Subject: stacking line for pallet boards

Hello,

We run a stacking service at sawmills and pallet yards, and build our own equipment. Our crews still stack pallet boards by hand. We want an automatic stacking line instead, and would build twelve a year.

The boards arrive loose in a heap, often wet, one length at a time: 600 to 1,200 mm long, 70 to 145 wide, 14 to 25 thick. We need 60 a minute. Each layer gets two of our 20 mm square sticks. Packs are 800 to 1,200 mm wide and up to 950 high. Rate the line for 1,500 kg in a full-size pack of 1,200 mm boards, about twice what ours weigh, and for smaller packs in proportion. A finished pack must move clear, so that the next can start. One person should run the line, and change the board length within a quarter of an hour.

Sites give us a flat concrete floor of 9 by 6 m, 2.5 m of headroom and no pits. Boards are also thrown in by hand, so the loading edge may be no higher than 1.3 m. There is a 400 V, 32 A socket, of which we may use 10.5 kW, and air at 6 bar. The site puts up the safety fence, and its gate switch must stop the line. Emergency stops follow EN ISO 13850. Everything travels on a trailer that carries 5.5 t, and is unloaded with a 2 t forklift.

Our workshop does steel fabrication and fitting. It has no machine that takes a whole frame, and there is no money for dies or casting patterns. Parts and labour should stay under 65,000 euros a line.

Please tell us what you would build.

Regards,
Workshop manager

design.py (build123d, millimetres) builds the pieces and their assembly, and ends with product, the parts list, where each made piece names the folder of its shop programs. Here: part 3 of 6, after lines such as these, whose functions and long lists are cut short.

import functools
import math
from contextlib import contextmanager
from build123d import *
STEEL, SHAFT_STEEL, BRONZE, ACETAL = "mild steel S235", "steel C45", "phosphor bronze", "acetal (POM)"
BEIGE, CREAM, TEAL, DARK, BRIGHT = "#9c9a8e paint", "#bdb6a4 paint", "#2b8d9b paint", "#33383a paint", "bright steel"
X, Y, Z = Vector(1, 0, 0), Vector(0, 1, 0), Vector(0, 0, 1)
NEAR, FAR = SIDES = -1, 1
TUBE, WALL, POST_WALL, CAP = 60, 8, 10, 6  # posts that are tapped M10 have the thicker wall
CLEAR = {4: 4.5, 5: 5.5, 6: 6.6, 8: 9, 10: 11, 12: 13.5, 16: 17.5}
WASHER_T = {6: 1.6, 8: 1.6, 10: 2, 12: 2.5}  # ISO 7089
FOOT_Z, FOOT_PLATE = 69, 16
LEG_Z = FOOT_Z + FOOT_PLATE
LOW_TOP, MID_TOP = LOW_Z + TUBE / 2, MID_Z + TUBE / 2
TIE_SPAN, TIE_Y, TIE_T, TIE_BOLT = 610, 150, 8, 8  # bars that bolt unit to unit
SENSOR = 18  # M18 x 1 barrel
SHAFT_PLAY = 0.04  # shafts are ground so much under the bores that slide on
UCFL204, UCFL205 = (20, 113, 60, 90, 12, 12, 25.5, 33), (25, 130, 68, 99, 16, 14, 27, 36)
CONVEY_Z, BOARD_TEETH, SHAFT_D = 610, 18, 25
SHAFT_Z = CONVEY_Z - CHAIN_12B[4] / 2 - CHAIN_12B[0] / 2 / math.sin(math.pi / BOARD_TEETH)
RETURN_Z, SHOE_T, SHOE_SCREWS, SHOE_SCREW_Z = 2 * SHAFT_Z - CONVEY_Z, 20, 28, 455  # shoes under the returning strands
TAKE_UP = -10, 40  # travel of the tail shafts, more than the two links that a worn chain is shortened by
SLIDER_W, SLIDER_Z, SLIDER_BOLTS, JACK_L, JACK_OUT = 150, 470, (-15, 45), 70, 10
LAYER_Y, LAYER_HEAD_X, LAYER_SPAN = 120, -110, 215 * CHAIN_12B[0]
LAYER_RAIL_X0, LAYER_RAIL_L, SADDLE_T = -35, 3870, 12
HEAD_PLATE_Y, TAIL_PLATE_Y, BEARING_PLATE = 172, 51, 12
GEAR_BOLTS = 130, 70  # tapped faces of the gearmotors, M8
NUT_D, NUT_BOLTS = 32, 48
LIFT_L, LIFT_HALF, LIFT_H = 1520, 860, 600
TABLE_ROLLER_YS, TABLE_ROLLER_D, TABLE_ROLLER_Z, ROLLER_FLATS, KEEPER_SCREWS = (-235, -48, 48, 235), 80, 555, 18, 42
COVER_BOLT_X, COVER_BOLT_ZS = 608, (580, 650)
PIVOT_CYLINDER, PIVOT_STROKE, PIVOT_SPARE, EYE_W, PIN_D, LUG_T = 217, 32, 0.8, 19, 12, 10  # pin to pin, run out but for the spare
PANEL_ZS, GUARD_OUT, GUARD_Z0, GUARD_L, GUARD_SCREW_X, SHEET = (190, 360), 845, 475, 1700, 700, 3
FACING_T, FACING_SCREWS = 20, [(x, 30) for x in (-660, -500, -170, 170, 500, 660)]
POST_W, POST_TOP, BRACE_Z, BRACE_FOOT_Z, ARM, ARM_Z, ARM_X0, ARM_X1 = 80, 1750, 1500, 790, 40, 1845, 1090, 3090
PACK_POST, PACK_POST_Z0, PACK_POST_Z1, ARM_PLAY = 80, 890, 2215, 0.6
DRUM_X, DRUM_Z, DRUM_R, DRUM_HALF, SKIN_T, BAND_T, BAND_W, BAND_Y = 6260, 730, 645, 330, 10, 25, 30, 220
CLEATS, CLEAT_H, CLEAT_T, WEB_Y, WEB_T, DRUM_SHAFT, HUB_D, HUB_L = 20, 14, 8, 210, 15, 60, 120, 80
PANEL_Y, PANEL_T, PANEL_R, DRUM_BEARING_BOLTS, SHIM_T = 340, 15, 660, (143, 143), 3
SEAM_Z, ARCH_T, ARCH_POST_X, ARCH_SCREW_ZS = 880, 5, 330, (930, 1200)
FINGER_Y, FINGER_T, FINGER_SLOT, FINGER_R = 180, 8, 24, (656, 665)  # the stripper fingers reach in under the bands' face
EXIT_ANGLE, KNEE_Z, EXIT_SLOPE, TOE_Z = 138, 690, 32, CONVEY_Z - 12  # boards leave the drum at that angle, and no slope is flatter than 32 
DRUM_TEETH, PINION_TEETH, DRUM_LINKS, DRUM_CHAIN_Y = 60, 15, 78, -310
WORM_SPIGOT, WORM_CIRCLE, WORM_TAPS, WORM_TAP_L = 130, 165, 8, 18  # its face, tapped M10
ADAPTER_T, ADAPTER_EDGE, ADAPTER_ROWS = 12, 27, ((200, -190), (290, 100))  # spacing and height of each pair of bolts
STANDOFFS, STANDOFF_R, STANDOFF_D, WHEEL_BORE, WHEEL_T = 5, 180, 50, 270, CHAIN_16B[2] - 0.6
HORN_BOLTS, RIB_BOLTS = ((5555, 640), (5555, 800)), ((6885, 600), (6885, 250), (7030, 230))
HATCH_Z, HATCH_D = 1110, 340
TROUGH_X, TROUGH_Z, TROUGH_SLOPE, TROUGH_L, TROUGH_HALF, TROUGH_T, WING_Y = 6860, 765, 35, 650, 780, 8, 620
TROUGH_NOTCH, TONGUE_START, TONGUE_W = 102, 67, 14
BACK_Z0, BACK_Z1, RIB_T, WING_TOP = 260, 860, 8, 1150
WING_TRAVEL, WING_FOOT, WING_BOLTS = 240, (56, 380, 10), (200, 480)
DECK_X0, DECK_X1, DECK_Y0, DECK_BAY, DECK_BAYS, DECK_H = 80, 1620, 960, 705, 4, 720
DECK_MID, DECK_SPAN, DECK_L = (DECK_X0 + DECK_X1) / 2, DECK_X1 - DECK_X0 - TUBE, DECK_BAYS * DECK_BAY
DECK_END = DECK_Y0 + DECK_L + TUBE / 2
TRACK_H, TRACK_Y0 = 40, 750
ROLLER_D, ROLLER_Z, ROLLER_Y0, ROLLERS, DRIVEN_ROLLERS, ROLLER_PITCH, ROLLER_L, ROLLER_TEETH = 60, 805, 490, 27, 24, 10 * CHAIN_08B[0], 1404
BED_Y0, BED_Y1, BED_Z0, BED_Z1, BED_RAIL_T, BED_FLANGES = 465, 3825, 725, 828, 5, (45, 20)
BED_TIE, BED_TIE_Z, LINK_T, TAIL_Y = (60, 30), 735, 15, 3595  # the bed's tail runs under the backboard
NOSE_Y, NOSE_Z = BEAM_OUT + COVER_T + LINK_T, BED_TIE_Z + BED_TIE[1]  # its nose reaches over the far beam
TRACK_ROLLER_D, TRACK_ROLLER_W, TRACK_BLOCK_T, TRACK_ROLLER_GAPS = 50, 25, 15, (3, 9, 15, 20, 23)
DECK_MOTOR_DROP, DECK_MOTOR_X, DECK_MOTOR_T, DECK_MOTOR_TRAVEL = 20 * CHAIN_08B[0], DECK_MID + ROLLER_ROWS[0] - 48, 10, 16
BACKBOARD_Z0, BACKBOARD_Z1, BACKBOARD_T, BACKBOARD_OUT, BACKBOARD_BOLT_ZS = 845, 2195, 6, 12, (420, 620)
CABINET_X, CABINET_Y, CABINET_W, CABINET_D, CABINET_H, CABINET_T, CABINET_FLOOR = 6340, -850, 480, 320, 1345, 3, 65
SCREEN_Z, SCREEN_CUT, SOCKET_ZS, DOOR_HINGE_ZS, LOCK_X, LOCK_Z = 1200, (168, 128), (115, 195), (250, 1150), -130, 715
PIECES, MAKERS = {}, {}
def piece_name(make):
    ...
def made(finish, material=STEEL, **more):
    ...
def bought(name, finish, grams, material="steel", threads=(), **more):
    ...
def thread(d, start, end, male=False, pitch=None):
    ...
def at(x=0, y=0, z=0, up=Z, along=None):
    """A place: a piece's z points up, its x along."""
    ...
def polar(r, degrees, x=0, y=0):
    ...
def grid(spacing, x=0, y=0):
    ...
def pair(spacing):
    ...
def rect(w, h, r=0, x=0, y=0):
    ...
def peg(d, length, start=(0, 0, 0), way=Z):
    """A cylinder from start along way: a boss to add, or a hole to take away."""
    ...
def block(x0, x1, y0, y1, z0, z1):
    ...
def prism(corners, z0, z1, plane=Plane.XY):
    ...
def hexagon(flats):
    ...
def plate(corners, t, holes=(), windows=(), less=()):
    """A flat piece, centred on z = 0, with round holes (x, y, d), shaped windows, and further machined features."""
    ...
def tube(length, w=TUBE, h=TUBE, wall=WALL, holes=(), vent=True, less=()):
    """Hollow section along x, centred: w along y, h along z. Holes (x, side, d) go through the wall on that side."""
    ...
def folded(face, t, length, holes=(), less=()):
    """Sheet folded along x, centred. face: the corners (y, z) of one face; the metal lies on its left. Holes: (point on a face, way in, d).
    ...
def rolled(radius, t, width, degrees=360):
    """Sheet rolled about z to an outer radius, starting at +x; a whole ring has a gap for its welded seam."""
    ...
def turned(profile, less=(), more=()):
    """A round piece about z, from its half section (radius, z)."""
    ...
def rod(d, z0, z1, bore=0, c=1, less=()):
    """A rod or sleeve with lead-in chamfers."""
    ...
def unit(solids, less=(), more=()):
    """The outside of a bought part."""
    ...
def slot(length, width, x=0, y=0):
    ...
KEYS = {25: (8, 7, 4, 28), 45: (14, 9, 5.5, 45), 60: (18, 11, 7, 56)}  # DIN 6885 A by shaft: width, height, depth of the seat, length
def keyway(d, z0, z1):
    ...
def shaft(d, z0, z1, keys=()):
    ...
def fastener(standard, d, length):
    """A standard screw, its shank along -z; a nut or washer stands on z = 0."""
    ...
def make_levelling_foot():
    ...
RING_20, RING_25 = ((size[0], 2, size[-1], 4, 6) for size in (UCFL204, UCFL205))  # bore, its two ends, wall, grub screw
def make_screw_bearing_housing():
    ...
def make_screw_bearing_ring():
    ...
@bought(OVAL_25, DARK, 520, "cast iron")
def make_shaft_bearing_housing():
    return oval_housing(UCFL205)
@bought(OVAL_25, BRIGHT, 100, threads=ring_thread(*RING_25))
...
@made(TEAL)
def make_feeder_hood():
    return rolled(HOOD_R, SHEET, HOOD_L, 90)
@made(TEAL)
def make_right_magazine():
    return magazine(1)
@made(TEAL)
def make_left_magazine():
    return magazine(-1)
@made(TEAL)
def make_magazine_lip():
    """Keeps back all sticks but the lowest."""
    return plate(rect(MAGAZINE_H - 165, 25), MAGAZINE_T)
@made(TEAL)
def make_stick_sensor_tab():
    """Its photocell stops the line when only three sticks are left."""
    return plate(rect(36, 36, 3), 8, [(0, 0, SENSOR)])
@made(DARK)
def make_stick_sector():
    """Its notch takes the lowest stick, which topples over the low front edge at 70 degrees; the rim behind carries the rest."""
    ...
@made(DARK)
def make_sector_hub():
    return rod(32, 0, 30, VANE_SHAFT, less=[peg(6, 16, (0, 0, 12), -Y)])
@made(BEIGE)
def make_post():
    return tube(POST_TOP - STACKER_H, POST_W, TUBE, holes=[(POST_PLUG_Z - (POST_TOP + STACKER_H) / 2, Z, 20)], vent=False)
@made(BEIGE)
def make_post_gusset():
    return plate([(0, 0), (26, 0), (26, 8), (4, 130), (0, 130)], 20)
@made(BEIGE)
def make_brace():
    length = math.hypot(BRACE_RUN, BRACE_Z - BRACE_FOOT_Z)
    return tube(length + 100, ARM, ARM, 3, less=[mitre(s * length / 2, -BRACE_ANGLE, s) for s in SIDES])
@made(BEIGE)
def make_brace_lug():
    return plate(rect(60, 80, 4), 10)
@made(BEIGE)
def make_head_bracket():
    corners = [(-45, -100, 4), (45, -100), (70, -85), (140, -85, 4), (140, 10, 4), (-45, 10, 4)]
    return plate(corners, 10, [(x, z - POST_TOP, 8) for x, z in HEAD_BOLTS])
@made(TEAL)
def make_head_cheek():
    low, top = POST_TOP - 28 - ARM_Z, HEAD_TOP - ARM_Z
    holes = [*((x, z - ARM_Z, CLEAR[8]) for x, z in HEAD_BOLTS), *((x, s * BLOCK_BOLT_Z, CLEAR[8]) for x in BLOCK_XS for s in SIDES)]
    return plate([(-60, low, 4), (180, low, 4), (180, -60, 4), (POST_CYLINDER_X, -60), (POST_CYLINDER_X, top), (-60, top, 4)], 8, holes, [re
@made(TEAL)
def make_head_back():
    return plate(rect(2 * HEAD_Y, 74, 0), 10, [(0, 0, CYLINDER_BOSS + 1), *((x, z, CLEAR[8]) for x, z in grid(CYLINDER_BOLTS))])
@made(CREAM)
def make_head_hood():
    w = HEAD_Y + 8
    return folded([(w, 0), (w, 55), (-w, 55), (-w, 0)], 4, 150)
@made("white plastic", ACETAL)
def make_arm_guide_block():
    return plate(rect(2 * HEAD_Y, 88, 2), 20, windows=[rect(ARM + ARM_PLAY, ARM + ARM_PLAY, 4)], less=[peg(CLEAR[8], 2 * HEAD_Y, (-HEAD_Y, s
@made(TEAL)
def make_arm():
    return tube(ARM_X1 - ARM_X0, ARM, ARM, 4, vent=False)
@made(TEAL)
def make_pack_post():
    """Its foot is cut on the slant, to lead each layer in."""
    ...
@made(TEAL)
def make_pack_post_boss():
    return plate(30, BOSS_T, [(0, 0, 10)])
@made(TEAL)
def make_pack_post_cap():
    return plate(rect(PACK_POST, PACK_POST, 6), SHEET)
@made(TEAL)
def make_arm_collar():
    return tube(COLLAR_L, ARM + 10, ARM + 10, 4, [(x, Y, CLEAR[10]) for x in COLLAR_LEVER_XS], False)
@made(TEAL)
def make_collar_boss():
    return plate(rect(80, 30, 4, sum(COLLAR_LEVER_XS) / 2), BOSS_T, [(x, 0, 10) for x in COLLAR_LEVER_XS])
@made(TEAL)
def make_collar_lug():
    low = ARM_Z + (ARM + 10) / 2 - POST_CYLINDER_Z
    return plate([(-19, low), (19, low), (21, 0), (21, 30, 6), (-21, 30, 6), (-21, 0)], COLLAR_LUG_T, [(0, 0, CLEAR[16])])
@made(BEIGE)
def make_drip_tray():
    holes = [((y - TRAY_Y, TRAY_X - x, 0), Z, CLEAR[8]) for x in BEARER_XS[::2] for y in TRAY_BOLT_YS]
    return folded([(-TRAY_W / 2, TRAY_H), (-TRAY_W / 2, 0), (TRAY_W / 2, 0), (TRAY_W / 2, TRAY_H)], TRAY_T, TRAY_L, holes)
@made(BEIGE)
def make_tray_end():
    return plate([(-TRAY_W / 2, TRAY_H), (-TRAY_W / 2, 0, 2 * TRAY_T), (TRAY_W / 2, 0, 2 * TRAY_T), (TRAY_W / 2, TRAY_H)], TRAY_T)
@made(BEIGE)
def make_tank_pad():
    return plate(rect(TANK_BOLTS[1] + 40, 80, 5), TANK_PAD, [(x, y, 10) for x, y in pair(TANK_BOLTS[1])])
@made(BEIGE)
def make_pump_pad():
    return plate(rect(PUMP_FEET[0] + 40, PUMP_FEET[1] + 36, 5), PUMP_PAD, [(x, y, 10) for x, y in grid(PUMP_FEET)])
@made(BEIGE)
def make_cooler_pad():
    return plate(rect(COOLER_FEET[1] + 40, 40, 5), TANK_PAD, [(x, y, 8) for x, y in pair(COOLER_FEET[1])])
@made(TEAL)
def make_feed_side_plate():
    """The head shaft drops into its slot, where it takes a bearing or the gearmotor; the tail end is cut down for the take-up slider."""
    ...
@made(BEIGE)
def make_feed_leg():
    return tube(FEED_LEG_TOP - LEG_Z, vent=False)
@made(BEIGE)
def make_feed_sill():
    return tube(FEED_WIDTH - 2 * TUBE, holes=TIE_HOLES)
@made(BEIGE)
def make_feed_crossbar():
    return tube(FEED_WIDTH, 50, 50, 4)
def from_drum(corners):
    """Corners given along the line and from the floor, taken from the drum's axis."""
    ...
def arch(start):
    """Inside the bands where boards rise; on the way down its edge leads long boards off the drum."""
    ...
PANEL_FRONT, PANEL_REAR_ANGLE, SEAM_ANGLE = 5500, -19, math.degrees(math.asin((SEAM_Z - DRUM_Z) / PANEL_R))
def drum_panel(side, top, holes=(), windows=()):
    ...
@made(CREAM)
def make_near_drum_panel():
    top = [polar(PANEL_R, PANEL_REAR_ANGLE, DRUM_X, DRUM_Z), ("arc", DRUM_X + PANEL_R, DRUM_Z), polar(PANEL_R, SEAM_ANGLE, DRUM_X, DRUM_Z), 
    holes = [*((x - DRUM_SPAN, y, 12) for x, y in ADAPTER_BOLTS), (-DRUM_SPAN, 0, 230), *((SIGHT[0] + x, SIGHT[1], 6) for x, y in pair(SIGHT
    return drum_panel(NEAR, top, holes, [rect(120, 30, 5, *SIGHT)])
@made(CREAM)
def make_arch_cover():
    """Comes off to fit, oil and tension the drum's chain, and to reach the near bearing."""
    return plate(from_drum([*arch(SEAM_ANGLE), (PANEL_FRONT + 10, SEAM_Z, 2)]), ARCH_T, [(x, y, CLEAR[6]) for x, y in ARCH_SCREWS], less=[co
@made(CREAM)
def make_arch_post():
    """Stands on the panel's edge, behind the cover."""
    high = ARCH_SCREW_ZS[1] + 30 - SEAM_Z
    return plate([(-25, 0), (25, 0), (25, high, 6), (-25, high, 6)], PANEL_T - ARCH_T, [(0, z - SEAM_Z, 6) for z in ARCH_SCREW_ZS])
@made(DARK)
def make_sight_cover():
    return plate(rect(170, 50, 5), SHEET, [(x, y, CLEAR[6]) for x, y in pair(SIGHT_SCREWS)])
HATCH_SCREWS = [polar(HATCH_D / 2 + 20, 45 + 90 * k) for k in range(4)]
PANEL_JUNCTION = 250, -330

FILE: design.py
@made(CREAM)
def make_far_drum_panel():
    y = HATCH_Z - DRUM_Z
    more = [(0, y, HATCH_D), *((u, y + v, 6) for u, v in HATCH_SCREWS), *((PANEL_JUNCTION[0] + s * JUNCTION_BOLTS / 2, PANEL_JUNCTION[1], 6) for s in SIDES)]
    return drum_panel(FAR, [*arch(PANEL_REAR_ANGLE), (PANEL_FRONT, SEAM_Z - 8, 40)], more)


@made(CREAM)
def make_drum_hatch():
    return plate(HATCH_D + 80, SHEET, [(x, y, CLEAR[6]) for x, y in HATCH_SCREWS])


@made(DARK)
def make_drum_bearing_plate():
    """Sits on the bearing's boss and serves as its four nuts, which no spanner would reach."""
    return plate(rect(180, 180, 16), 20, [(0, 0, 136), *((x, y, 16) for x, y in grid(DRUM_BEARING_BOLTS))])


@made("zinc steel")
def make_bearing_shim():
    """Slid in once the drum hangs between the panels, and picked from 1 to 5 thick to fill the gap."""
    return plate(rect(175, 175, 6), SHIM_T, [(x, y, CLEAR[16]) for x, y in grid(DRUM_BEARING_BOLTS)])


DRUM_FOOT_Y = PANEL_Y - 40


@made(BEIGE)
def make_drum_sill():
    return tube(2 * PANEL_Y, holes=TIE_HOLES + [(s * DRUM_FOOT_Y, -Z, 22) for s in SIDES], vent=False)


@made(BEIGE)
def make_drum_tie():
    return tube(2 * PANEL_Y)


@made(CREAM)
def make_drum_leg():
    return tube(90, vent=False)


@made(CREAM)
def make_drum_skin():
    return rolled(DRUM_R, SKIN_T, DRUM_HALF)


@made(DARK)
def make_drum_band():
    return rolled(DRUM_R + BAND_T, BAND_T, BAND_W)


@made(CREAM)
def make_drum_web():
    return plate(2 * (DRUM_R - SKIN_T) - 0.3, WEB_T, [(0, 0, HUB_D + 0.4), *((*polar(HATCH_Z - DRUM_Z, 90 + 72 * k), HATCH_D) for k in range(5))])


@made(CREAM)
def make_drum_hub():
    """Only carries the drum; its set screw takes up the play that lets the shaft through both hubs."""
    return rod(HUB_D, -HUB_L / 2, HUB_L / 2, DRUM_SHAFT + 0.15, less=[keyway(DRUM_SHAFT, -HUB_L / 2, HUB_L / 2), peg(12, HUB_D / 2, (0, 0, 24), Y)])


STANDOFF_L = -DRUM_CHAIN_Y - WHEEL_T / 2 - WEB_Y - WEB_T / 2


@made(CREAM)
def make_drum_standoff():
    """Takes the torque from the chain wheel straight into the web."""
    return rod(STANDOFF_D, -STANDOFF_L, 0, less=[peg(16, 34, way=-Z)])


@made(DARK)
def make_cleat():
    """Stands on the skin, astride the bands. Its square edge is higher over them than the middle of a 25 board, and no higher than one board of 14, so it lifts one only.
    The outer slots pass the stripper fingers and the trough's tongues."""
    top = BAND_T + CLEAT_H
    under = [corner for y in (-BAND_Y, BAND_Y) for a, b in [(y - BAND_W / 2 - 0.5, y + BAND_W / 2 + 0.5)] for corner in ((a, 0), (a, BAND_T), (b, BAND_T), (b, 0))]
    over = [corner for y in (FINGER_Y, 0, -FINGER_Y) for a, b in [(y + FINGER_SLOT / 2, y - FINGER_SLOT / 2)] for corner in ((a, top), (a, CLEAT_T, 2), (b, CLEAT_T, 2), (b, top))]
    return plate([(-DRUM_HALF, 0), *under, (DRUM_HALF, 0), (DRUM_HALF, top, 3), *over, (-DRUM_HALF, top, 3)], CLEAT_T)


@made(BRIGHT, SHAFT_STEEL)
def make_drum_shaft():
    return shaft(DRUM_SHAFT, SHIM_T + 4 - PANEL_Y, PANEL_Y - SHIM_T - 4, [-WEB_Y, WEB_Y])


@made(TEAL)
def make_gearmotor_adapter():
    """Slotted, to tension the drum's chain."""
    (narrow, low), (wide, high) = ((spacing / 2 + ADAPTER_EDGE, y) for spacing, y in ADAPTER_ROWS)
    half = [(narrow, low - ADAPTER_EDGE, 12), (wide, high - ADAPTER_EDGE, 12), (wide, high + ADAPTER_EDGE, 12)]
    holes = [(0, 0, WORM_SPIGOT + 0.5), *((x, y, CLEAR[10]) for x, y in WORM_BOLTS)]
    return plate(half + [(-x, y, r) for x, y, r in half[::-1]], ADAPTER_T, holes, [slot(24, CLEAR[12], x, y) for x, y in ADAPTER_BOLTS])


FINGER_TIP = polar(FINGER_R[1], EXIT_ANGLE, DRUM_X, DRUM_Z)
KNEE_X = FINGER_TIP[0] - (FINGER_TIP[1] - KNEE_Z) / math.tan(math.radians(EXIT_ANGLE - 90))
TOE_X = KNEE_X - (KNEE_Z - TOE_Z) / math.tan(math.radians(EXIT_SLOPE))


@made(TEAL)
def make_exit_horn():
    """Its edge lies just under that of the fingers, and its toe under the chains' top."""
    corners = [(5100, 575, 4), (5600, 575, 10), (5600, 885, 10), (5512, 885), (KNEE_X + 6, KNEE_Z, 300), (TOE_X + 6, TOE_Z), (5100, TOE_Z, 4)]
    return plate(from_drum(corners), 8, from_drum([(x, z, CLEAR[12]) for x, z in HORN_BOLTS]))


HORN_BRACKET, HORN_BRACKET_L = (5470, 640), 200


@made(TEAL)
def make_horn_bracket():
    """Stands out before the gearmotor, and keeps falling boards off it."""
    return tube(HORN_BRACKET_L, PACK_POST, PACK_POST, 4)


APRON = (5385, CONVEY_Z + 8), (5500, 700), (5573, 850)


@made(DARK)
def make_exit_apron():
    return folded([(x - APRON[0][0], z - APRON[0][1]) for x, z in APRON], 4, 2 * PANEL_Y)


APRON_SLOPE = math.degrees(math.atan2(APRON[1][1] - APRON[0][1], APRON[1][0] - APRON[0][0]))
FINGER_BOLTS, PAD_SCREWS = ((40, 49), (100, 49)), ((35, -13), (115, -13))  # along and over the apron's foot, and the fingers' knee


def on_slope(origin, slope, points):
    """Points given along and over a slope that starts at origin."""
    return [tuple(Vector(*origin) + Vector(*point).rotate(Axis.Z, slope))[:2] for point in points]


@made(DARK)
def make_stripper_finger():
    """Its tip lies under the bands' face, so that it lifts off a board of any length; its edge leads the board down to the chains."""
    under = [polar(FINGER_R[0], EXIT_ANGLE, DRUM_X, DRUM_Z), ("arc", *polar(FINGER_R[0], EXIT_ANGLE + 11, DRUM_X, DRUM_Z)), polar(FINGER_R[0], EXIT_ANGLE + 22, DRUM_X, DRUM_Z)]
    corners = [(*FINGER_TIP, 4), *under, *((x - 8, z + 8) for x, z in APRON[::-1]), (TOE_X + 90, TOE_Z - 10), (TOE_X, TOE_Z - 10, 2), (TOE_X, TOE_Z), (KNEE_X, KNEE_Z, 140)]
    holes = [*((x, z, CLEAR[10]) for x, z in on_slope(APRON[0], APRON_SLOPE, FINGER_BOLTS)), *((x, z, 6) for x, z in on_slope((KNEE_X, KNEE_Z), EXIT_ANGLE - 90, PAD_SCREWS))]
    return plate(from_drum(corners), FINGER_T, from_drum(holes))


@made(TEAL)
def make_finger_lug():
    return plate([(15, 4), (125, 4), (125, 72, 8), (15, 72, 8)], LUG_T, [(x, y, 10) for x, y in FINGER_BOLTS])


@made("white plastic", ACETAL)
def make_slide_pad():
    """Stands 1 over the finger's edge, where a board's nose comes down on it."""
    return plate([(0, -25, 3), (150, -25, 3), (150, -5), (120, 1), (20, 1), (0, -2)], FACING_T, [(x, y, CLEAR[6]) for x, y in PAD_SCREWS])


# ---------------------------------------------------------------- Trough; x and y are taken from the foot of its floor

def up_floor(distance, above=0):
    p = Vector(distance, above).rotate(Axis.Z, TROUGH_SLOPE)
    return p.X, p.Y


RIB_Y, WING_BOLT_Y = PANEL_Y + PANEL_T + RIB_T, WING_Y + (TROUGH_T + WING_FOOT[0]) / 2


@made(BEIGE)
def make_trough_floor():
    """Notched for cleats and side panels, but for two tongues that reach under the bands' face and bear the lowest board; slotted for the wings."""
    wide, inner, outer = PANEL_Y + PANEL_T + 2, FINGER_Y - TONGUE_W / 2, FINGER_Y + TONGUE_W / 2
    notches = [block(a, b, 0, deep, -TROUGH_T, 0) for a, b, deep in ((-wide, wide, TONGUE_START), (-wide, -outer, TROUGH_NOTCH), (-inner, inner, TROUGH_NOTCH), (outer, wide, TROUGH_NOTCH))]
    slots = [prism(slot(WING_TRAVEL + CLEAR[12], CLEAR[12], s * (WING_BOLT_Y - WING_TRAVEL / 2), up), -TROUGH_T, 0) for s in SIDES for up in WING_BOLTS]
    return folded([(TROUGH_L, -90), (TROUGH_L, 0), (0, 0)], TROUGH_T, 2 * TROUGH_HALF, less=notches + slots)


@made(TEAL)
def make_trough_rib():
    low = 190 - TROUGH_Z
    corners = [(-20, low, 10), (190, low, 10), up_floor(TROUGH_L - 80, -60), up_floor(TROUGH_L - 80, -TROUGH_T), up_floor(0, -TROUGH_T), (-20, -20)]
    return plate(corners, RIB_T, [(x - TROUGH_X, z - TROUGH_Z, CLEAR[12]) for x, z in RIB_BOLTS])


WING_SENSOR, WING_STOP = (170, 190), (290, 320)
LINER_T, LINER_SCREWS = 40, ((120, 240), (400, 345))


@made(TEAL)
def make_trough_back():
    w = TROUGH_HALF - RIB_Y
    return plate(rect(w, BACK_Z1 - BACK_Z0, 5, w / 2, (BACK_Z0 + BACK_Z1) / 2 - TROUGH_Z), TROUGH_T)


def trough_wing(holes=()):
    return plate([(0, 0), up_floor(TROUGH_L - 50), (up_floor(TROUGH_L - 50)[0], WING_TOP - TROUGH_Z, 10), (0, WING_TOP - TROUGH_Z, 40)], TROUGH_T, [*((x, z, CLEAR[8]) for x, z in LINER_SCREWS), *holes])


@made(TEAL)
def make_near_trough_wing():
    return trough_wing()


@made(TEAL)
def make_far_trough_wing():
    return trough_wing([(*WING_SENSOR, SENSOR), *((WING_STOP[0] - x, WING_STOP[1] + y, 4) for x, y in STOP_SCREWS)])


@made("white plastic", ACETAL)
def make_wing_liner():
    """Brings short boards nearer the middle than the wing can, and ends short of the drum's panel. Both are open for the photocell, so that they are alike; they come off for the longest boards."""
    (x0, z0), (x1, z1), top = up_floor(90, 3), up_floor(590, 3), WING_TOP - TROUGH_Z
    return plate([(x0, z0), (x1, z1), (x1, top, 10), (x0, top, 20)], LINER_T, [(*WING_SENSOR, 60), *((x, z, 8) for x, z in LINER_SCREWS)])


@made(TEAL)
def make_wing_foot():
    """The wings are set to the boards, so that the shortest still lands on both chains."""
    return plate(rect(*WING_FOOT[:2], 4, 0, sum(WING_BOLTS) / 2), WING_FOOT[2], [(0, up, CLEAR[12]) for up in WING_BOLTS])


TROUGH_POST_TOP = 975


@made(TEAL)
def make_trough_post():
    return tube(TROUGH_POST_TOP - BACK_Z0, vent=False)


@made(TEAL)
def make_trough_post_cap():
    return plate(rect(TUBE, TUBE, WALL + 2), CAP)


@made(TEAL)
def make_trough_stiffener():
    return tube(TROUGH_HALF - 490, ARM, ARM, 4, vent=False)


@made(TEAL)
def make_trough_stay():
    """Props the floor's outer corner on the back plate."""
    low = BACK_Z0 + 100 - TROUGH_Z
    return plate([(0, low), up_floor(TROUGH_L - 50, -TROUGH_T), up_floor(TROUGH_L - 140, -TROUGH_T), (0, low + 58)], RIB_T)


# ---------------------------------------------------------------- Outfeed deck

DECK_LEG_TOP = DECK_H - TUBE


@made(BEIGE)
def make_deck_leg():
    return tube(DECK_LEG_TOP - LEG_Z, vent=False)


@made(BEIGE)
def make_deck_end_leg():
    return tube(DECK_LEG_TOP - LEG_Z, wall=POST_WALL, holes=[(z - (DECK_LEG_TOP + LEG_Z) / 2, Z, 10) for z in BACKBOARD_BOLT_ZS], vent=False)


@made(BEIGE)
def make_deck_post():
    return tube(DECK_LEG_TOP - LOW_TOP)


@made(BEIGE)
def make_deck_top_rail():
    return tube(DECK_L + TUBE, vent=False)


@made(BEIGE)
def make_deck_bottom_rail():
    return tube(DECK_L - TUBE)


@made(BEIGE)
def make_deck_cross_rail():
    return tube(DECK_SPAN - TUBE)


@made(BEIGE)
def make_deck_sill():
    return tube(DECK_SPAN - TUBE, holes=[(x - DECK_MID, Z, TIE_BOLT) for x in DECK_TIE_XS])


DECK_TIE_SPAN = DECK_Y0 - LIFT_HALF + TUBE / 2


@made(BEIGE)
def make_deck_tie_bar():
    return tie_bar(DECK_TIE_SPAN)


TRACK_L = DECK_END - TRACK_Y0


@made(TEAL)
def make_deck_track():
    return tube(TRACK_L, TUBE, TRACK_H, 6, vent=False)


DECK_SENSOR_Z = 150


@made(TEAL)
def make_deck_corner_plate():
    return plate(rect(90, 110, 6), 8)


@made(TEAL)
def make_deck_switch_plate():
    """Carries the deck's stop button and the photocell that sees a pack arrive."""
    return plate(rect(90, 240, 6, 0, 60), 8, [(0, DECK_SENSOR_Z, SENSOR), *((x, y, 4) for x, y in STOP_SCREWS)])


BED_L, BED_MID = BED_Y1 - BED_Y0, (BED_Y0 + BED_Y1) / 2
ROLLER_YS = [ROLLER_Y0 + k * ROLLER_PITCH for k in range(ROLLERS)]
MOTOR_Y, MOTOR_Z, MOTOR_PLATE_W = ROLLER_YS[DRIVEN_ROLLERS - 1], ROLLER_Z - DECK_MOTOR_DROP, 220
BED_TIE_YS = NOSE_Y + BED_TIE[0] / 2, 1250, 1950, 2650, *(MOTOR_Y + s * (MOTOR_PLATE_W - BED_TIE[0]) / 2 for s in SIDES), BED_Y1 - 35
TRACK_ROLLER_YS, TRACK_ROLLER_Z = [ROLLER_YS[k] + ROLLER_PITCH / 2 for k in TRACK_ROLLER_GAPS], DECK_H + TRACK_H + TRACK_ROLLER_D / 2
LID_MID, LID_SCREWS = (BED_Y0 + TAIL_Y) / 2, [(x, 33) for x in (-1400, 0, 1400)]


def bed_rail(hand, holes=(), less=()):
    """Its web's inner face lies on y = 0; the top flange points away from the rollers, the bottom one under them. Nose and tail are notched."""
    h, (top, bottom), t = BED_Z1 - BED_Z0, BED_FLANGES, BED_RAIL_T
    nose, tail = (hand * (y - BED_MID) for y in (NOSE_Y, TAIL_Y))
    axles = [((hand * (y - BED_MID), 0, ROLLER_Z - BED_Z0), Y, CLEAR[10]) for y in ROLLER_YS]
    notches = [block(nose, -hand * BED_L, -bottom, t, 0, NOSE_Z - BED_Z0), block(tail, hand * BED_L, 0, top, h - 2 * t, h)]
    return folded([(top, h), (0, h), (0, t), (-bottom, t)], t, BED_L, [*axles, *holes], [*notches, *less])


@made(TEAL)
def make_left_bed_rail():
    """Its top flange is open over two of the track rollers."""
    h = BED_Z1 - BED_Z0
    return bed_rail(1, less=[block(y - BED_MID - 30, y - BED_MID + 30, 20, BED_FLANGES[0], h - BED_RAIL_T, h) for y in TRACK_ROLLER_YS[2:4]])


@made(TEAL)
def make_right_bed_rail():
    return bed_rail(-1, [((x + BED_MID - LID_MID, y, BED_Z1 - BED_Z0), -Z, 5) for x, y in LID_SCREWS])


@made(TEAL)
def make_track_block():
    return plate(rect(56, 50, 4, 0, 2), TRACK_BLOCK_T, [(0, 0, 16)])


@made(TEAL)
def make_bed_tie():
    return tube(ROLLER_L, *BED_TIE, 4)


@made(TEAL)
def make_bed_link():
    """Shares the far beam's cover bolts, so that the bed follows the beam."""
    low, top = COVER_BOLT_ZS[0] - 20, NOSE_Z
    return plate(rect(80, top - low, 4, 0, (top + low) / 2 - BED_Z0), LINK_T, [(0, z - BED_Z0, CLEAR[10]) for z in COVER_BOLT_ZS])


DRIVE_GUARD_W, DRIVE_GUARD_D, DRIVE_GUARD_T, DRIVE_GUARD_ZS, DRIVE_GUARD_SCREWS = 160, 56, 2, (MOTOR_Z - 65, BED_Z0 - 1), grid((194, 160), 0, 50)

def upright_slot(length, width, x=0, y=0):
    return [("arc", x - p[2], y + p[1]) if p[0] == "arc" else (x - p[1], y + p[0]) for p in slot(length, width)]


@made(TEAL)
def make_deck_motor_plate():
    """Slotted, to tension the drive chain."""
    w, top = MOTOR_PLATE_W / 2, BED_TIE_Z - MOTOR_Z
    slots = [upright_slot(32 + DECK_MOTOR_TRAVEL, 32), *(upright_slot(10 + DECK_MOTOR_TRAVEL, 10, x, y) for x, y in grid(GEAR_BOLTS))]
    return plate([(-w, top), (-w, -80, 10), (w, -80, 10), (w, top)], DECK_MOTOR_T, [(x, y, 6) for x, y in DRIVE_GUARD_SCREWS], slots)


@made(TEAL)
def make_drive_guard():
    """Shuts in the drive chain and its sprocket, from the motor plate up to the rail."""
    w, edge, (z0, z1) = DRIVE_GUARD_W / 2, MOTOR_PLATE_W / 2, DRIVE_GUARD_ZS
    holes = [((MOTOR_Z + up - (z0 + z1) / 2, across, 0), Z, CLEAR[6]) for across, up in DRIVE_GUARD_SCREWS]
    return folded([(-edge, 0), (-w, 0), (-w, DRIVE_GUARD_D), (w, DRIVE_GUARD_D), (w, 0), (edge, 0)], DRIVE_GUARD_T, z1 - z0, holes)


@made(TEAL)
def make_drive_guard_floor():
    w, deep = DRIVE_GUARD_W / 2 + DRIVE_GUARD_T, DRIVE_GUARD_D + DRIVE_GUARD_T
    return plate([(-w, 0), (w, 0), (w, deep, 4), (-w, deep, 4)], DRIVE_GUARD_T)


@made(TEAL)
def make_roller_chain_guard():
    """Its skirt hangs down between the rollers."""
    skirt, z = -52, ROLLER_Z - BED_Z1
    scallops = [prism(upright_slot(ROLLER_D + 66, ROLLER_D + 6, LID_MID - y, z - 30), -skirt - SHEET, -skirt, Plane.XZ) for y in ROLLER_YS if y < TAIL_Y]
    slots = [prism(slot(14, CLEAR[5], x, y), 0, SHEET) for x, y in LID_SCREWS]
    return folded([(45, SHEET), (10, SHEET), (10, 30), (skirt, 30), (skirt, -45)], SHEET, TAIL_Y - BED_Y0, less=scallops + slots)


BACKBOARD_POST_Z0, BACKBOARD_POST_Z1 = BACKBOARD_BOLT_ZS[0] - 40, BACKBOARD_Z1 - CAP


@made(BEIGE)
def make_backboard():
    return plate(rect(DECK_X1 - DECK_X0 + 2 * BACKBOARD_OUT, BACKBOARD_Z1 - BACKBOARD_Z0, 4), BACKBOARD_T)


@made(BEIGE)
def make_backboard_post():
    """Stands a little outside the deck's leg, to let the bed's tail through."""
    middle = (BACKBOARD_POST_Z1 + BACKBOARD_POST_Z0) / 2
    return tube(BACKBOARD_POST_Z1 - BACKBOARD_POST_Z0, vent=False, less=[peg(CLEAR[10], TUBE, (z - middle, BACKBOARD_OUT, -TUBE / 2)) for z in BACKBOARD_BOLT_ZS])


@made(BEIGE)
def make_backboard_rail():
    return tube(DECK_SPAN - TUBE + 2 * BACKBOARD_OUT)


# ---------------------------------------------------------------- Cabinet; x from its middle, y from its back

DOOR_T, DOOR_DEEP, DOOR_GAP, DOOR_SEAL_T = 2, 20, 4, 6
BODY_D, KEEPER_W, KEEPER_D, TONGUE_T = CABINET_D - DOOR_DEEP - DOOR_GAP, 20, 22, 8
SIDE_Y = -CABINET_D / 2
SCREEN_SCREWS, FAN_SCREWS, FAN_Z = (186, 146), (130, 130), 330
FILTER, FILTER_CUT, OUTLET_Z = 150, 116, 1180
BUTTONS = [(SIDE_Y + y, z) for z in (1080, 1020, 960) for y in (-70, 0, 70)]
ISOLATOR_Z, CABINET_STOP_Z, SOCKET_Y, BACK_SOCKET_X = 780, 880, -245, -190
MOUNT_W, MOUNT_Z0, MOUNT_Z1, MOUNT_Y, MOUNT_T, MOUNT_SCREW_ZS = 420, 230, 1310, -23, 4, (260, 1280)
CABINET_EARTH, ANCHOR_X, ANCHOR_L = (185, 130), 205, 60
SOCKET_CUT, SOCKET_SCREWS = 55, grid((60, 60))  # IEC 60309, 16 A, five poles
MAINS_X, GATE_X, INLET_Z = -112, 0, 150  # in the back wall
GLAND_XS, GLAND_YS, TOWER = range(-135, 136, 45), (-90, -150), (-50, -110)
GLANDS = [(x, y) for x in GLAND_XS for y in GLAND_YS]  # by the number of the trunk; trunk 0, the mains lead, comes in at the back


@made(BEIGE)
def make_cabinet_shell():
    """Stands along x: y is the cabinet's width, z its depth."""
    w, low = CABINET_W / 2, -(CABINET_H - CABINET_T) / 2

    def side(s, y, z, d):
        return (low + z, s * w, -y), -Y * s, d

    def back(x, z, d):
        return (low + z, -x, 0), Z, d
    holes = [*(side(-1, y, z, CLEAR[4]) for y, z in grid(SCREEN_SCREWS, SIDE_Y, SCREEN_Z)), *(side(-1, y, z, 22.5) for y, z in [*BUTTONS, (SIDE_Y, ISOLATOR_Z)]),
             *(side(-1, SIDE_Y + y, CABINET_STOP_Z + z, CLEAR[4]) for y, z in STOP_SCREWS)]
    for s, high in ((-1, FAN_Z), (1, OUTLET_Z)):
        holes += [side(s, SIDE_Y, high, FILTER_CUT), *(side(s, y, z, CLEAR[4]) for y, z in grid(FAN_SCREWS, SIDE_Y, high))]
    for z in SOCKET_ZS:
        holes += [hole for u, v, d in [(0, 0, SOCKET_CUT), *((u, v, CLEAR[4]) for u, v in SOCKET_SCREWS)] for hole in (side(1, SOCKET_Y + u, z + v, d), back(BACK_SOCKET_X + u, z + v, d))]
    holes += [back(MAINS_X, INLET_Z, 32.5), back(GATE_X, INLET_Z, 22.5)]
    cuts = [block(low + SCREEN_Z - SCREEN_CUT[1] / 2, low + SCREEN_Z + SCREEN_CUT[1] / 2, -w, CABINET_T - w, -SIDE_Y - SCREEN_CUT[0] / 2, -SIDE_Y + SCREEN_CUT[0] / 2),
            prism([(low, 60), (low + 35, 85), (low + 35, BODY_D - 85), (low, BODY_D - 60)], -w, w, Plane.XZ), prism([(low, -w + 60), (low + 35, -w + 85), (low + 35, w - 85), (low, w - 60)], 0, CABINET_T)]
    return folded([(-w, BODY_D), (-w, 0), (w, 0), (w, BODY_D)], CABINET_T, CABINET_H - CABINET_T, holes, cuts)


@made(BEIGE)
def make_cabinet_roof():
    w = CABINET_W / 2
    return plate([(-w, -BODY_D), (w, -BODY_D), (w, 0, 6), (-w, 0, 6)], CABINET_T, [(*TOWER, 22.5)])


@made(BEIGE)
def make_cabinet_floor():
    w = CABINET_W / 2 - CABINET_T
    return plate([(-w, -BODY_D), (w, -BODY_D), (w, -CABINET_T, 3), (-w, -CABINET_T, 3)], CABINET_T, [(x, y, 22.5) for x, y in GLANDS[1:]])


@made(BEIGE)
def make_mounting_bar():
    return plate(rect(MOUNT_W, 30, 2), -MOUNT_Y - CABINET_T, [(s * (MOUNT_W / 2 - 20), 0, 8) for s in SIDES])


@made(BEIGE)
def make_lock_keeper():
    """The tongue runs up its ramp and draws the door onto the seal."""
    half = [(70, 0), (70, KEEPER_D - 4, 3), (45, KEEPER_D - 4), (12, KEEPER_D)]
    return plate(half + [(-u, v, *r) for u, v, *r in half[::-1]], KEEPER_W)


@made(BEIGE)
def make_cabinet_anchor_lug():
    """Widens the foot behind the switchgear, and takes a floor anchor."""
    return plate([(-25, 0), (25, 0), (25, ANCHOR_L, 8), (-25, ANCHOR_L, 8)], 8, [(0, ANCHOR_L - 22, CLEAR[12])])


DOOR_Z0, DOOR_Z1 = 45, CABINET_H
DOOR_H, DOOR_INSIDE = DOOR_Z1 - DOOR_Z0, CABINET_W - 2 * DOOR_T


@made(CREAM)
def make_cabinet_door():
    w, middle = CABINET_W / 2, (DOOR_Z0 + DOOR_Z1) / 2
    return folded([(-w, DOOR_DEEP), (-w, 0), (w, 0), (w, DOOR_DEEP)], DOOR_T, DOOR_H, [((LOCK_Z - middle, LOCK_X, 0), Z, 22.5)])


@made(CREAM)
def make_door_cap():
    w, deep = DOOR_INSIDE / 2, DOOR_DEEP - 2 * DOOR_T
    return plate([(-w, 0, DOOR_T), (w, 0, DOOR_T), (w, deep), (-w, deep)], DOOR_T)


@made(CREAM)
def make_door_frame():
    """Carries the seal."""
    return plate(rect(DOOR_INSIDE, DOOR_H), DOOR_T, windows=[rect(DOOR_INSIDE - 40, DOOR_H - 55, 8, 0, 7.5)])


@bought("door seal, self-adhesive EPDM foam strip 15 x 6", "black rubber", 50, "EPDM foam")
def make_door_seal():
    high, middle = DOOR_Z1 - CABINET_FLOOR + 6, (CABINET_FLOOR - 6 - DOOR_Z0) / 2
    return unit([prism(rect(CABINET_W, high, 0, 0, middle), 0, DOOR_SEAL_T)], [prism(rect(CABINET_W - 30, high - 30, 0, 0, middle), 0, DOOR_SEAL_T)])


# Switchgear on the mounting plate: x, z, width, height, depth
GEAR = {"main breaker": (-150, 1190, 54, 85, 75), "power supply": (-30, 1190, 65, 125, 115), "controller": (115, 1190, 130, 90, 85),
        "safety relay": (-160, 1010, 45, 100, 115), "contactor": (-80, 1010, 45, 85, 95), "drive breaker": (80, 1010, 54, 85, 75), "pump starter": (160, 1010, 45, 85, 100),
        "servo drive": (-130, 800, 85, 180, 185), "inverter": (0, 800, 72, 145, 140), "socket breaker": (135, 560, 72, 85, 75), "terminal rail": (0, 360, 300, 50, 50)}
GEAR_PLACES = [*((name, *size[:2]) for name, size in GEAR.items()), ("contactor", 0, 1010), *(("inverter", x, z) for x, z in ((125, 800), (-110, 560), (20, 560)))]


def gear_screws(name):
    return GEAR[name][2] + 16


@made("zinc steel")
def make_mounting_plate():
    holes = [(x + s * gear_screws(name) / 2, z - MOUNT_Z0, 4) for name, x, z in GEAR_PLACES for s in SIDES]
    holes += [(s * (MOUNT_W / 2 - 20), z - MOUNT_Z0, CLEAR[8]) for s in SIDES for z in MOUNT_SCREW_ZS]
    return plate(rect(MOUNT_W, MOUNT_Z1 - MOUNT_Z0, 5, 0, (MOUNT_Z1 - MOUNT_Z0) / 2), MOUNT_T, holes)


def switchgear(name):
    w, h, deep = GEAR[name][2:]
    return boxed(w, h, deep - 12, gear_screws(name), 4, 4, [block(-w / 2 + 5, w / 2 - 5, -h / 4, h / 4, 0, deep)])


@bought("circuit breaker, 3 pole, 400 V 32 A", "#d8d8d2 plastic", 400, "PA6")
def make_main_breaker():
    return switchgear("main breaker")


@bought("circuit breaker, 3 pole, 400 V 20 A", "#d8d8d2 plastic", 400, "PA6")
def make_drive_breaker():
    return switchgear("drive breaker")


@bought("residual-current circuit breaker with overcurrent trip, 4 pole, 400 V 16 A, 30 mA", "#d8d8d2 plastic", 500, "PA6")
def make_socket_breaker():
    return switchgear("socket breaker")


@bought("power supply 400 V AC to 24 V DC 10 A, fused", "anodised aluminium", 1000, "aluminium")
def make_power_supply():
    return switchgear("power supply")


@bought("PLC 24 V, 40 inputs, 24 outputs, 2 analogue inputs, 2 analogue outputs, Ethernet", "#3a3f46 plastic", 700, "PC-ABS")
def make_controller():
    return switchgear("controller")


@bought("safety relay 24 V, two channels, manual reset", "#e8b030 plastic", 300, "PA6")
def make_safety_relay():
    return switchgear("safety relay")


@bought("contactor 3 pole 400 V 32 A, coil 24 V", "#d8d8d2 plastic", 550, "PA6")
def make_contactor():
    return switchgear("contactor")


@bought("motor starter with overload relay 400 V 9 A, coil 24 V", "#d8d8d2 plastic", 600, "PA6")
def make_pump_starter():
    return switchgear("pump starter")


@bought("servo drive 400 V 1.5 kW, 14 A peak, safe torque off", "#2a2c2e plastic", 2600, "PC-ABS")
def make_servo_drive():
    return switchgear("servo drive")


@bought("inverter 400 V 1.5 kW, 6 A peak, with heat sink, fan and brake output", "#3a3f46 plastic", 1300, "PC-ABS")
def make_inverter():
    return switchgear("inverter")


@bought("terminal rail, 48 terminals 600 V 41 A, with earth bar", "#8d9092 plastic", 900, "PA6")
def make_terminal_rail():
    return switchgear("terminal rail")


@bought("touch screen 7 inch, 24 V", "#b8bcbe plastic", 700, "PC-ABS")
def make_touch_screen():
    return unit([prism(rect(200, 160, 6), 0, 8), prism(rect(SCREEN_CUT[0] - 2, SCREEN_CUT[1] - 2), -36, 0)], [prism(rect(160, 112), 6, 8), *(peg(CLEAR[4], 8, (x, y, 0)) for x, y in grid(SCREEN_SCREWS))])


@bought("CEE panel socket 400 V 16 A, 5 pole, flange 75 x 75", "#c0282e plastic", 170, "PA6")
def make_cabinet_socket():
    return unit([prism(rect(75, 75, 6), 0, 6), peg(66, 44), peg(72, 6, (0, 0, 44)), peg(SOCKET_CUT - 1, 28, way=-Z)], [peg(CLEAR[4], 6, (x, y, 0)) for x, y in SOCKET_SCREWS])


def louvred(deep):
    return unit([prism(rect(FILTER, FILTER, 6), 0, 10), peg(FILTER_CUT - 2, deep, way=-Z)],
                [peg(FILTER_CUT - 8, deep, way=-Z), *(peg(CLEAR[4], 10, (x, y, 0)) for x, y in grid(FAN_SCREWS)), *(block(-52, 52, y - 4, y + 4, 0, 10) for y in range(-48, 49, 12))])


@bought("filter fan 24 V 5 W, 120 mm, 100 m3/h", "#8d9092 plastic", 350, "PC-ABS")
def make_filter_fan():
    return louvred(45)


@bought("outlet filter 150 x 150", "#8d9092 plastic", 130, "PC-ABS")
def make_outlet_filter():
    return louvred(15)


def panel_part(profile):
    """A part for a 22 mm hole, threaded for its own ring nut."""
    return turned([(0, -40), (11, -40), (11, 0), *profile])


RING_THREAD = [thread(22, (0, 0, 0), (0, 0, -20), True, 1.5)]


@bought("push button 22 mm, lit, 24 V", "#2e6fb0 plastic", 45, "PA6", RING_THREAD)
def make_push_button():
    return panel_part([(15, 0), (15, 10), (11, 10), (11, 13), (0, 13)])


@bought("lockable main switch 3 pole 400 V 32 A, 22 mm mounting", "#c0282e plastic", 220, "PA6", RING_THREAD)
def make_main_switch():
    return unit([panel_part([(32, 0), (32, 14), (0, 14)]), prism(slot(56, 14), 14, 34)])


@bought("signal tower 24 V, three lamps, on a pole", "#d8d8d2 plastic", 380, "PC", RING_THREAD)
def make_signal_tower():
    return panel_part([(24, 0), (24, 10), (9, 20), (9, 180), (25, 190), (25, 320), (0, 324)])


@bought("cable gland M22 x 1.5, for cables of 7 to 14", "#8d9092 plastic", 14, "PA6", [thread(22, (0, 0, 0), (0, 0, -13), True, 1.5)])
def make_cable_gland():
    return unit([peg(22, 13, way=-Z), prism(hexagon(27), 0, 7), peg(24, 24)], [peg(14.5, 37, (0, 0, -13))])


@bought("ring nut M22 x 1.5", "black plastic", 5, "PA6", [thread(22, (0, 0, 0), (0, 0, 8), pitch=1.5)])
def make_ring_nut():
    return unit([prism(hexagon(28), 0, 8)], [peg(22, 8)])


@bought("cable gland M32 x 1.5, for cables of 15 to 21", "#8d9092 plastic", 32, "PA6", [thread(32, (0, 0, 0), (0, 0, -14), True, 1.5)])
def make_mains_gland():
    return unit([peg(32, 14, way=-Z), prism(hexagon(36), 0, 8), peg(35, 32)], [peg(19.5, 46, (0, 0, -14))])


@bought("ring nut M32 x 1.5", "black plastic", 9, "PA6", [thread(32, (0, 0, 0), (0, 0, 8), pitch=1.5)])
def make_mains_gland_nut():
    return unit([prism(hexagon(41), 0, 8)], [peg(32, 8)])


@bought("panel socket M12, 8 pole, 24 V, 22 mm mounting", "black plastic", 30, "PA6", RING_THREAD)
def make_gate_socket():
    """For the gate switches of the site's fence."""
    return panel_part([(15, 0), (15, 4), (6, 4), (6, 16), (0, 16)])


DOOR_HINGE, DOOR_LOCK = "weld-on lift-off hinge 80 x 14", "quarter-turn cabinet lock with lever handle, 22 mm mounting"
TONGUE_IN = DOOR_DEEP + DOOR_GAP + KEEPER_D + 0.2
SQUARE_END = 0.2 - TONGUE_IN - TONGUE_T


@bought(DOOR_HINGE, BEIGE, 45)
def make_door_hinge_pin():
    return unit([peg(14, 40, way=-Z), peg(8, 30), block(-7, 0, 0, 22, -40, -2)])


@bought(DOOR_HINGE, BEIGE, 35)
def make_door_hinge_socket():
    return unit([peg(14, 40), block(-7, 0, -16, 0, 2, 40)], [peg(8.1, 31)])


@bought(DOOR_LOCK, "black plastic", 60, "zinc", [thread(22, (0, 0, 0), (0, 0, -14), True, 1.5)])
def make_door_lock_body():
    return unit([peg(22, 16, way=-Z), prism(slot(110, 30, -40), 0, 6)], [peg(10.1, 30, (0, 0, -20))])


@bought(DOOR_LOCK, "black plastic", 110, "zinc", [thread(6, (0, 0, SQUARE_END), (0, 0, SQUARE_END + 20))])
def make_door_lock_handle():
    return unit([peg(10, 30 + TONGUE_IN, (0, 0, -TONGUE_IN)), peg(16, TONGUE_IN - 16.1, (0, 0, -TONGUE_IN)), peg(16, 20, (0, 0, 6.1)), prism(slot(100, 18, -40), 20, 32),
                 prism(rect(8, 8, 1), SQUARE_END, -TONGUE_IN)], [peg(6, 20, (0, 0, SQUARE_END))])


@made("zinc steel")
def make_lock_tongue():
    return plate(slot(114, 24, 45), TONGUE_T, windows=[rect(8.3, 8.3)])


# ---------------------------------------------------------------- Placing copies, in the order in which they go together

PLACES, BODIES, JOINS, JOINTS, STOPS, COUPLES, LOOPS, DRIVES, ORDER = {}, {"frame": []}, [], [], [], [], [], [], []
now = {"steps": ORDER, "body": "frame", "welded": None, "groups": 0}


@contextmanager
def state(**changes):
    before = {k: now[k] for k in changes}
    now.update(changes)
    yield
    now.update(before)


def body(name):
    BODIES.setdefault(name, [])
    return state(body=name)


def step(names, way, travel, **more):
    """way: the side that they come from; several moves from their place outward; or how they are formed in place."""
    how = {"in_place": way} if isinstance(way, str) else {"path": [list(move) for move in way]} if isinstance(way, list) else {"from": list(way), "travel": round(travel)}
    now["steps"].append({"put": names, **how, **more})


@contextmanager
def group(name, way=Z, travel=300, welded=False):
    """What is built aside and then brought in as one. In a weldment each piece is welded to those that it meets (MIG fillets)."""
    now["groups"] += 1
    name, steps = f"{name} {now['groups']}", []
    with state(steps=steps, welded=[] if welded else None):
        yield
    now["steps"].append({"group": name, "steps": steps})
    step(["@" + name], way, travel)


def weldment(name, way=Z, travel=300):
    return group(name, way, travel, True)


def meet(a, b):
    overlap = sorted(min(p, q) - max(u, v) for p, q, u, v in zip(a[2].max, b[2].max, a[2].min, b[2].min))
    return overlap[0] > -0.7 and overlap[1] > 2 and overlap[2] > 8 and a[1].distance_to(b[1]) < 0.7


def enter(make, place, in_body=None):
    piece = make if isinstance(make, str) else piece_name(make)
    PLACES.setdefault(piece, []).append(place)
    name = f"{piece}-{len(PLACES[piece])}"
    BODIES.setdefault(in_body or now["body"], []).append(name)
    return name


def put(make, *places, way=Z, travel=None, **more):
    names = [enter(make, place) for place in places]
    shapes = [place * make() for place in places]
    boxes = [shape.bounding_box(optimal=False) for shape in shapes]
    if now["welded"] is not None:
        for copy in zip(names, shapes, boxes):
            JOINS.extend([copy[0], other[0], "weld"] for other in now["welded"] if meet(copy, other))
            now["welded"].append(copy)
    step(names, way, travel or isinstance(way, Vector) and sum(abs(w) * size for w, size in zip(way, boxes[0].size)) + 20, **more)
    return names if len(names) > 1 else names[0]


def put_unit(place, parts, way=Z, travel=100):
    """The parts (make, body) or (make, body, own place) of one bought unit."""
    names = [enter(make, own[0] if own else place, in_body) for make, in_body, *own in parts]
    step(names, way, travel)
    return names


KINDS = {"Bolt": "ISO4017", "Cap screw": "ISO4762", "Sunk screw": "ISO10642", "Set screw": "ISO4026", "Nut": "ISO4032", "Thin nut": "ISO4035", "Washer": "ISO7089"}

def fasten(kind, d, length, *places, travel=None, aside=None, pitch=None):
    """Screws or nuts, each driven against its own z; aside: the move that brings it there."""
    size = f"M{d}x{length or pitch}" if length or pitch else f"M{d}"
    piece = f"{kind} {size}" + " with thread lock" * bool(length and d > 4)
    PIECES[piece], MAKERS[piece] = {"bought": f"{KINDS[kind]} {size}"}, functools.partial(fastener, KINDS[kind], d, length)
    names = [enter(piece, place) for place in places]
    for name, place in zip(names, places):
        way, travel = Plane(place).z_dir, travel or (length or 2 * d) + 5
        step([name], [way * travel, aside] if aside else way, travel)
    return names


def on_washers(kind, d, length, *places, travel=None):
    fasten("Washer", d, 0, *places)
    return fasten(kind, d, length, *(place * Pos(0, 0, WASHER_T[d]) for place in places), travel=travel)


def on(place, points, z=0):
    return [place * Pos(x, y, z) for x, y in points]


def copies(piece):
    shape = MAKERS[piece]()
    return [place * shape for place in PLACES[piece]]


def crosswise(x, y, z):
    return at(x, y, z, Z, Y)


def standing(x, y, z0, z1, face=X):
    return at(x, y, (z0 + z1) / 2, face, Z)


def side_view(x, y, z, way=1):
    """For a plate drawn as seen from the near side."""
    return at(x, y, z, -Y * way, X * way)


def end_view(x, y, z, side=1):
    """For a plate drawn as seen along the line, its x outward on that side."""
    return at(x, y, z, X * side, Y * side)


def on_shaft(x, y, z, way=1):
    return at(x, y, z, Y * way, X * way)


def joint(name, kind, parent, point, axis, span=None, **more):
    JOINTS.append({"name": name, "type": kind, "on": parent, "moves": name, "at": list(point), "axis": list(axis), **({"range": list(span)} if span else {}), **more})


def drive(name, by, rated, peak, speed, **more):
    DRIVES.append({"joint": name, "by": by, "rated": rated, "peak": peak, "speed": speed, **more})


def chain_couple(follows, leads, wheels, chain):
    COUPLES.append({"follows": follows, "drive": leads, "between": wheels, "belt": chain})


def feet(points):
    for x, y in points:
        with group("foot", -Z, 80):
            put(make_levelling_foot, at(x, y, 0))
            fasten("Nut", 16, 0, at(x, y, FOOT_Z - 14.8), travel=90)


def bearing_unit(housing, ring, place, shaft_body, travel):
    """Gives the place of its inner ring, whose grub screw points up."""
    turned_up = at(*place.position, Plane(place).z_dir, Z)
    put_unit(place, [(housing, now["body"]), (ring, shaft_body, turned_up)], Plane(place).z_dir, travel)
    return turned_up


def behind(places, t):
    """The far side of a plate t thick."""
    return [place * Pos(0, 0, -t) * Rot(180, 0, 0) for place in places]


def slot_nuts(places, t):
    on_washers("Nut", 12, 0, *behind(places, t))


def screw_bearing(place, name):
    ring = bearing_unit(make_screw_bearing_housing, make_screw_bearing_ring, place, name, 45)
    fasten("Bolt", 10, 25, *on(place, pair(UCFL204[3]), UCFL204[5]), travel=60)
    return ring


def earth_stud(*places, way=Z):
    put(make_earth_stud, *places, way=way)


def lock_hub(place, hub):
    """The set screw of a sprocket, down on its key or its shaft."""
    bore, outside, length, d = hub
    tip = bore / 2 + (KEYS[bore][1] - KEYS[bore][2] if bore in KEYS else 0)
    size = {6: 10, 8: 12, 10: 16}[d]
    fasten("Set screw", d, size, place * at(0, tip + size, length - d - 1, Y))


def keyed_shaft(make, x, y, more_keys=(), way=Z):
    """A board-chain shaft with keys for two sprockets: y is negative where their hubs point inward."""
    put(make, on_shaft(x, 0, SHAFT_Z), way=way)
    put(make_shaft_key, *(on_shaft(x, k, SHAFT_Z) for k in (-y - KEY_IN, y + KEY_IN, *more_keys)), way=-Z)


def board_sprockets(x, y, outward):
    names = []
    for s in SIDES:
        place = on_shaft(x, s * y, SHAFT_Z, s * outward)
        names.append(put(make_board_sprocket, place, way=Y * s, travel=40 if outward > 0 else 220))
        lock_hub(place, BOARD_HUB)
    return names


def locked(rings, ring, shaft_body, travel=None, aside=None):
    bore, z0, z1, wall, screw = ring
    with body(shaft_body):
        fasten("Set screw", screw, screw, *(place * at((bore - SHAFT_PLAY * (ring != RING_20)) / 2 + screw, 0, z1 - screw / 2 - 1, X) for place in rings), travel=travel or bore + 10, aside=aside)


def pivot_cylinder(name, parent, rear, way, pin, path):
    """The cylinder between a lug on parent and the lever of the joint name; pin points away from both lugs."""
    rear, front = Vector(rear), Vector(rear) + way * PIVOT_CYLINDER
    parts = put_unit(at(*rear, way, pin), [(make_pivot_cylinder, name + " barrel"), (make_pivot_cylinder_rod, name + " rod")], path)
    for point, owner in ((rear, parent), (front, name)):
        with body(owner):
            put(make_shoulder_screw, at(*(point - pin * ((EYE_W + 1) / 2)), pin), way=[pin * 60, Z * 45, -way * 50] if way.X else pin, travel=40)
    joint(name + " barrel", "hinge", parent, rear, pin, (-10, 10))
    joint(name + " rod", "slide", name + " barrel", front, -way, (-PIVOT_SPARE, PIVOT_STROKE - PIVOT_SPARE))
    LOOPS.append({"between": [name + " rod", name], "at": list(front), "axis": list(pin)})
    return parts


def stop_button(place, length=30):
    put_unit(place, [(make, now["body"]) for make in (make_stop_button_base, make_stop_button_lid, make_stop_button_head)], Plane(place).z_dir, 30)
    fasten("Cap screw", 4, length, *on(place, STOP_SCREWS, 24), travel=60)


def eared(make, place, spacing, d=6, length=16, ear=6):
    name = put(make, place, way=Plane(place).z_dir, travel=30)
    fasten("Cap screw", d, length, *on(place, pair(spacing), ear))
    return name


def photocell(place, travel=15):
    put(make_photocell, place, way=Plane(place).z_dir, travel=travel)


def lead_nut_on(place, side):
    name = put(make_right_lead_nut if side == NEAR else make_left_lead_nut, place, way=Plane(place).z_dir, travel=40)
    fasten("Cap screw", 6, 20, *on(place, pair(NUT_BOLTS), 10))
    return name


def return_shoes(saddle_xs):
    for x, e in zip(saddle_xs, (1, -1)):
        for s in SIDES:
            shoe = end_view(x + e * (SADDLE_T + SHOE_T) / 2, s * LAYER_Y, SHOE_SCREW_Z, e)
            put(make_return_shoe, shoe, way=X * e, travel=120)
            put(make_shoe_clamp, shoe * Pos(0, 0, SHOE_T / 2 + 2), way=X * e, travel=120)
            fasten("Cap screw", 6, 35, *on(shoe, pair(SHOE_SCREWS), SHOE_T / 2 + 4), travel=120)


def jack_lugs(x, face):
    for s in SIDES:
        put(make_jack_lug, end_view(x - SLIDER_W / 2 + TAKE_UP[0] - 2 - BEARING_PLATE / 2, s * (face + JACK_OUT), SLIDER_Z, s), way=Y * s)


NUTS, SPROCKETS, LEDGES = {}, {}, {}
TABLE_ROLLERS = [f"table roller {k + 1}" for k in range(len(TABLE_ROLLER_YS))]
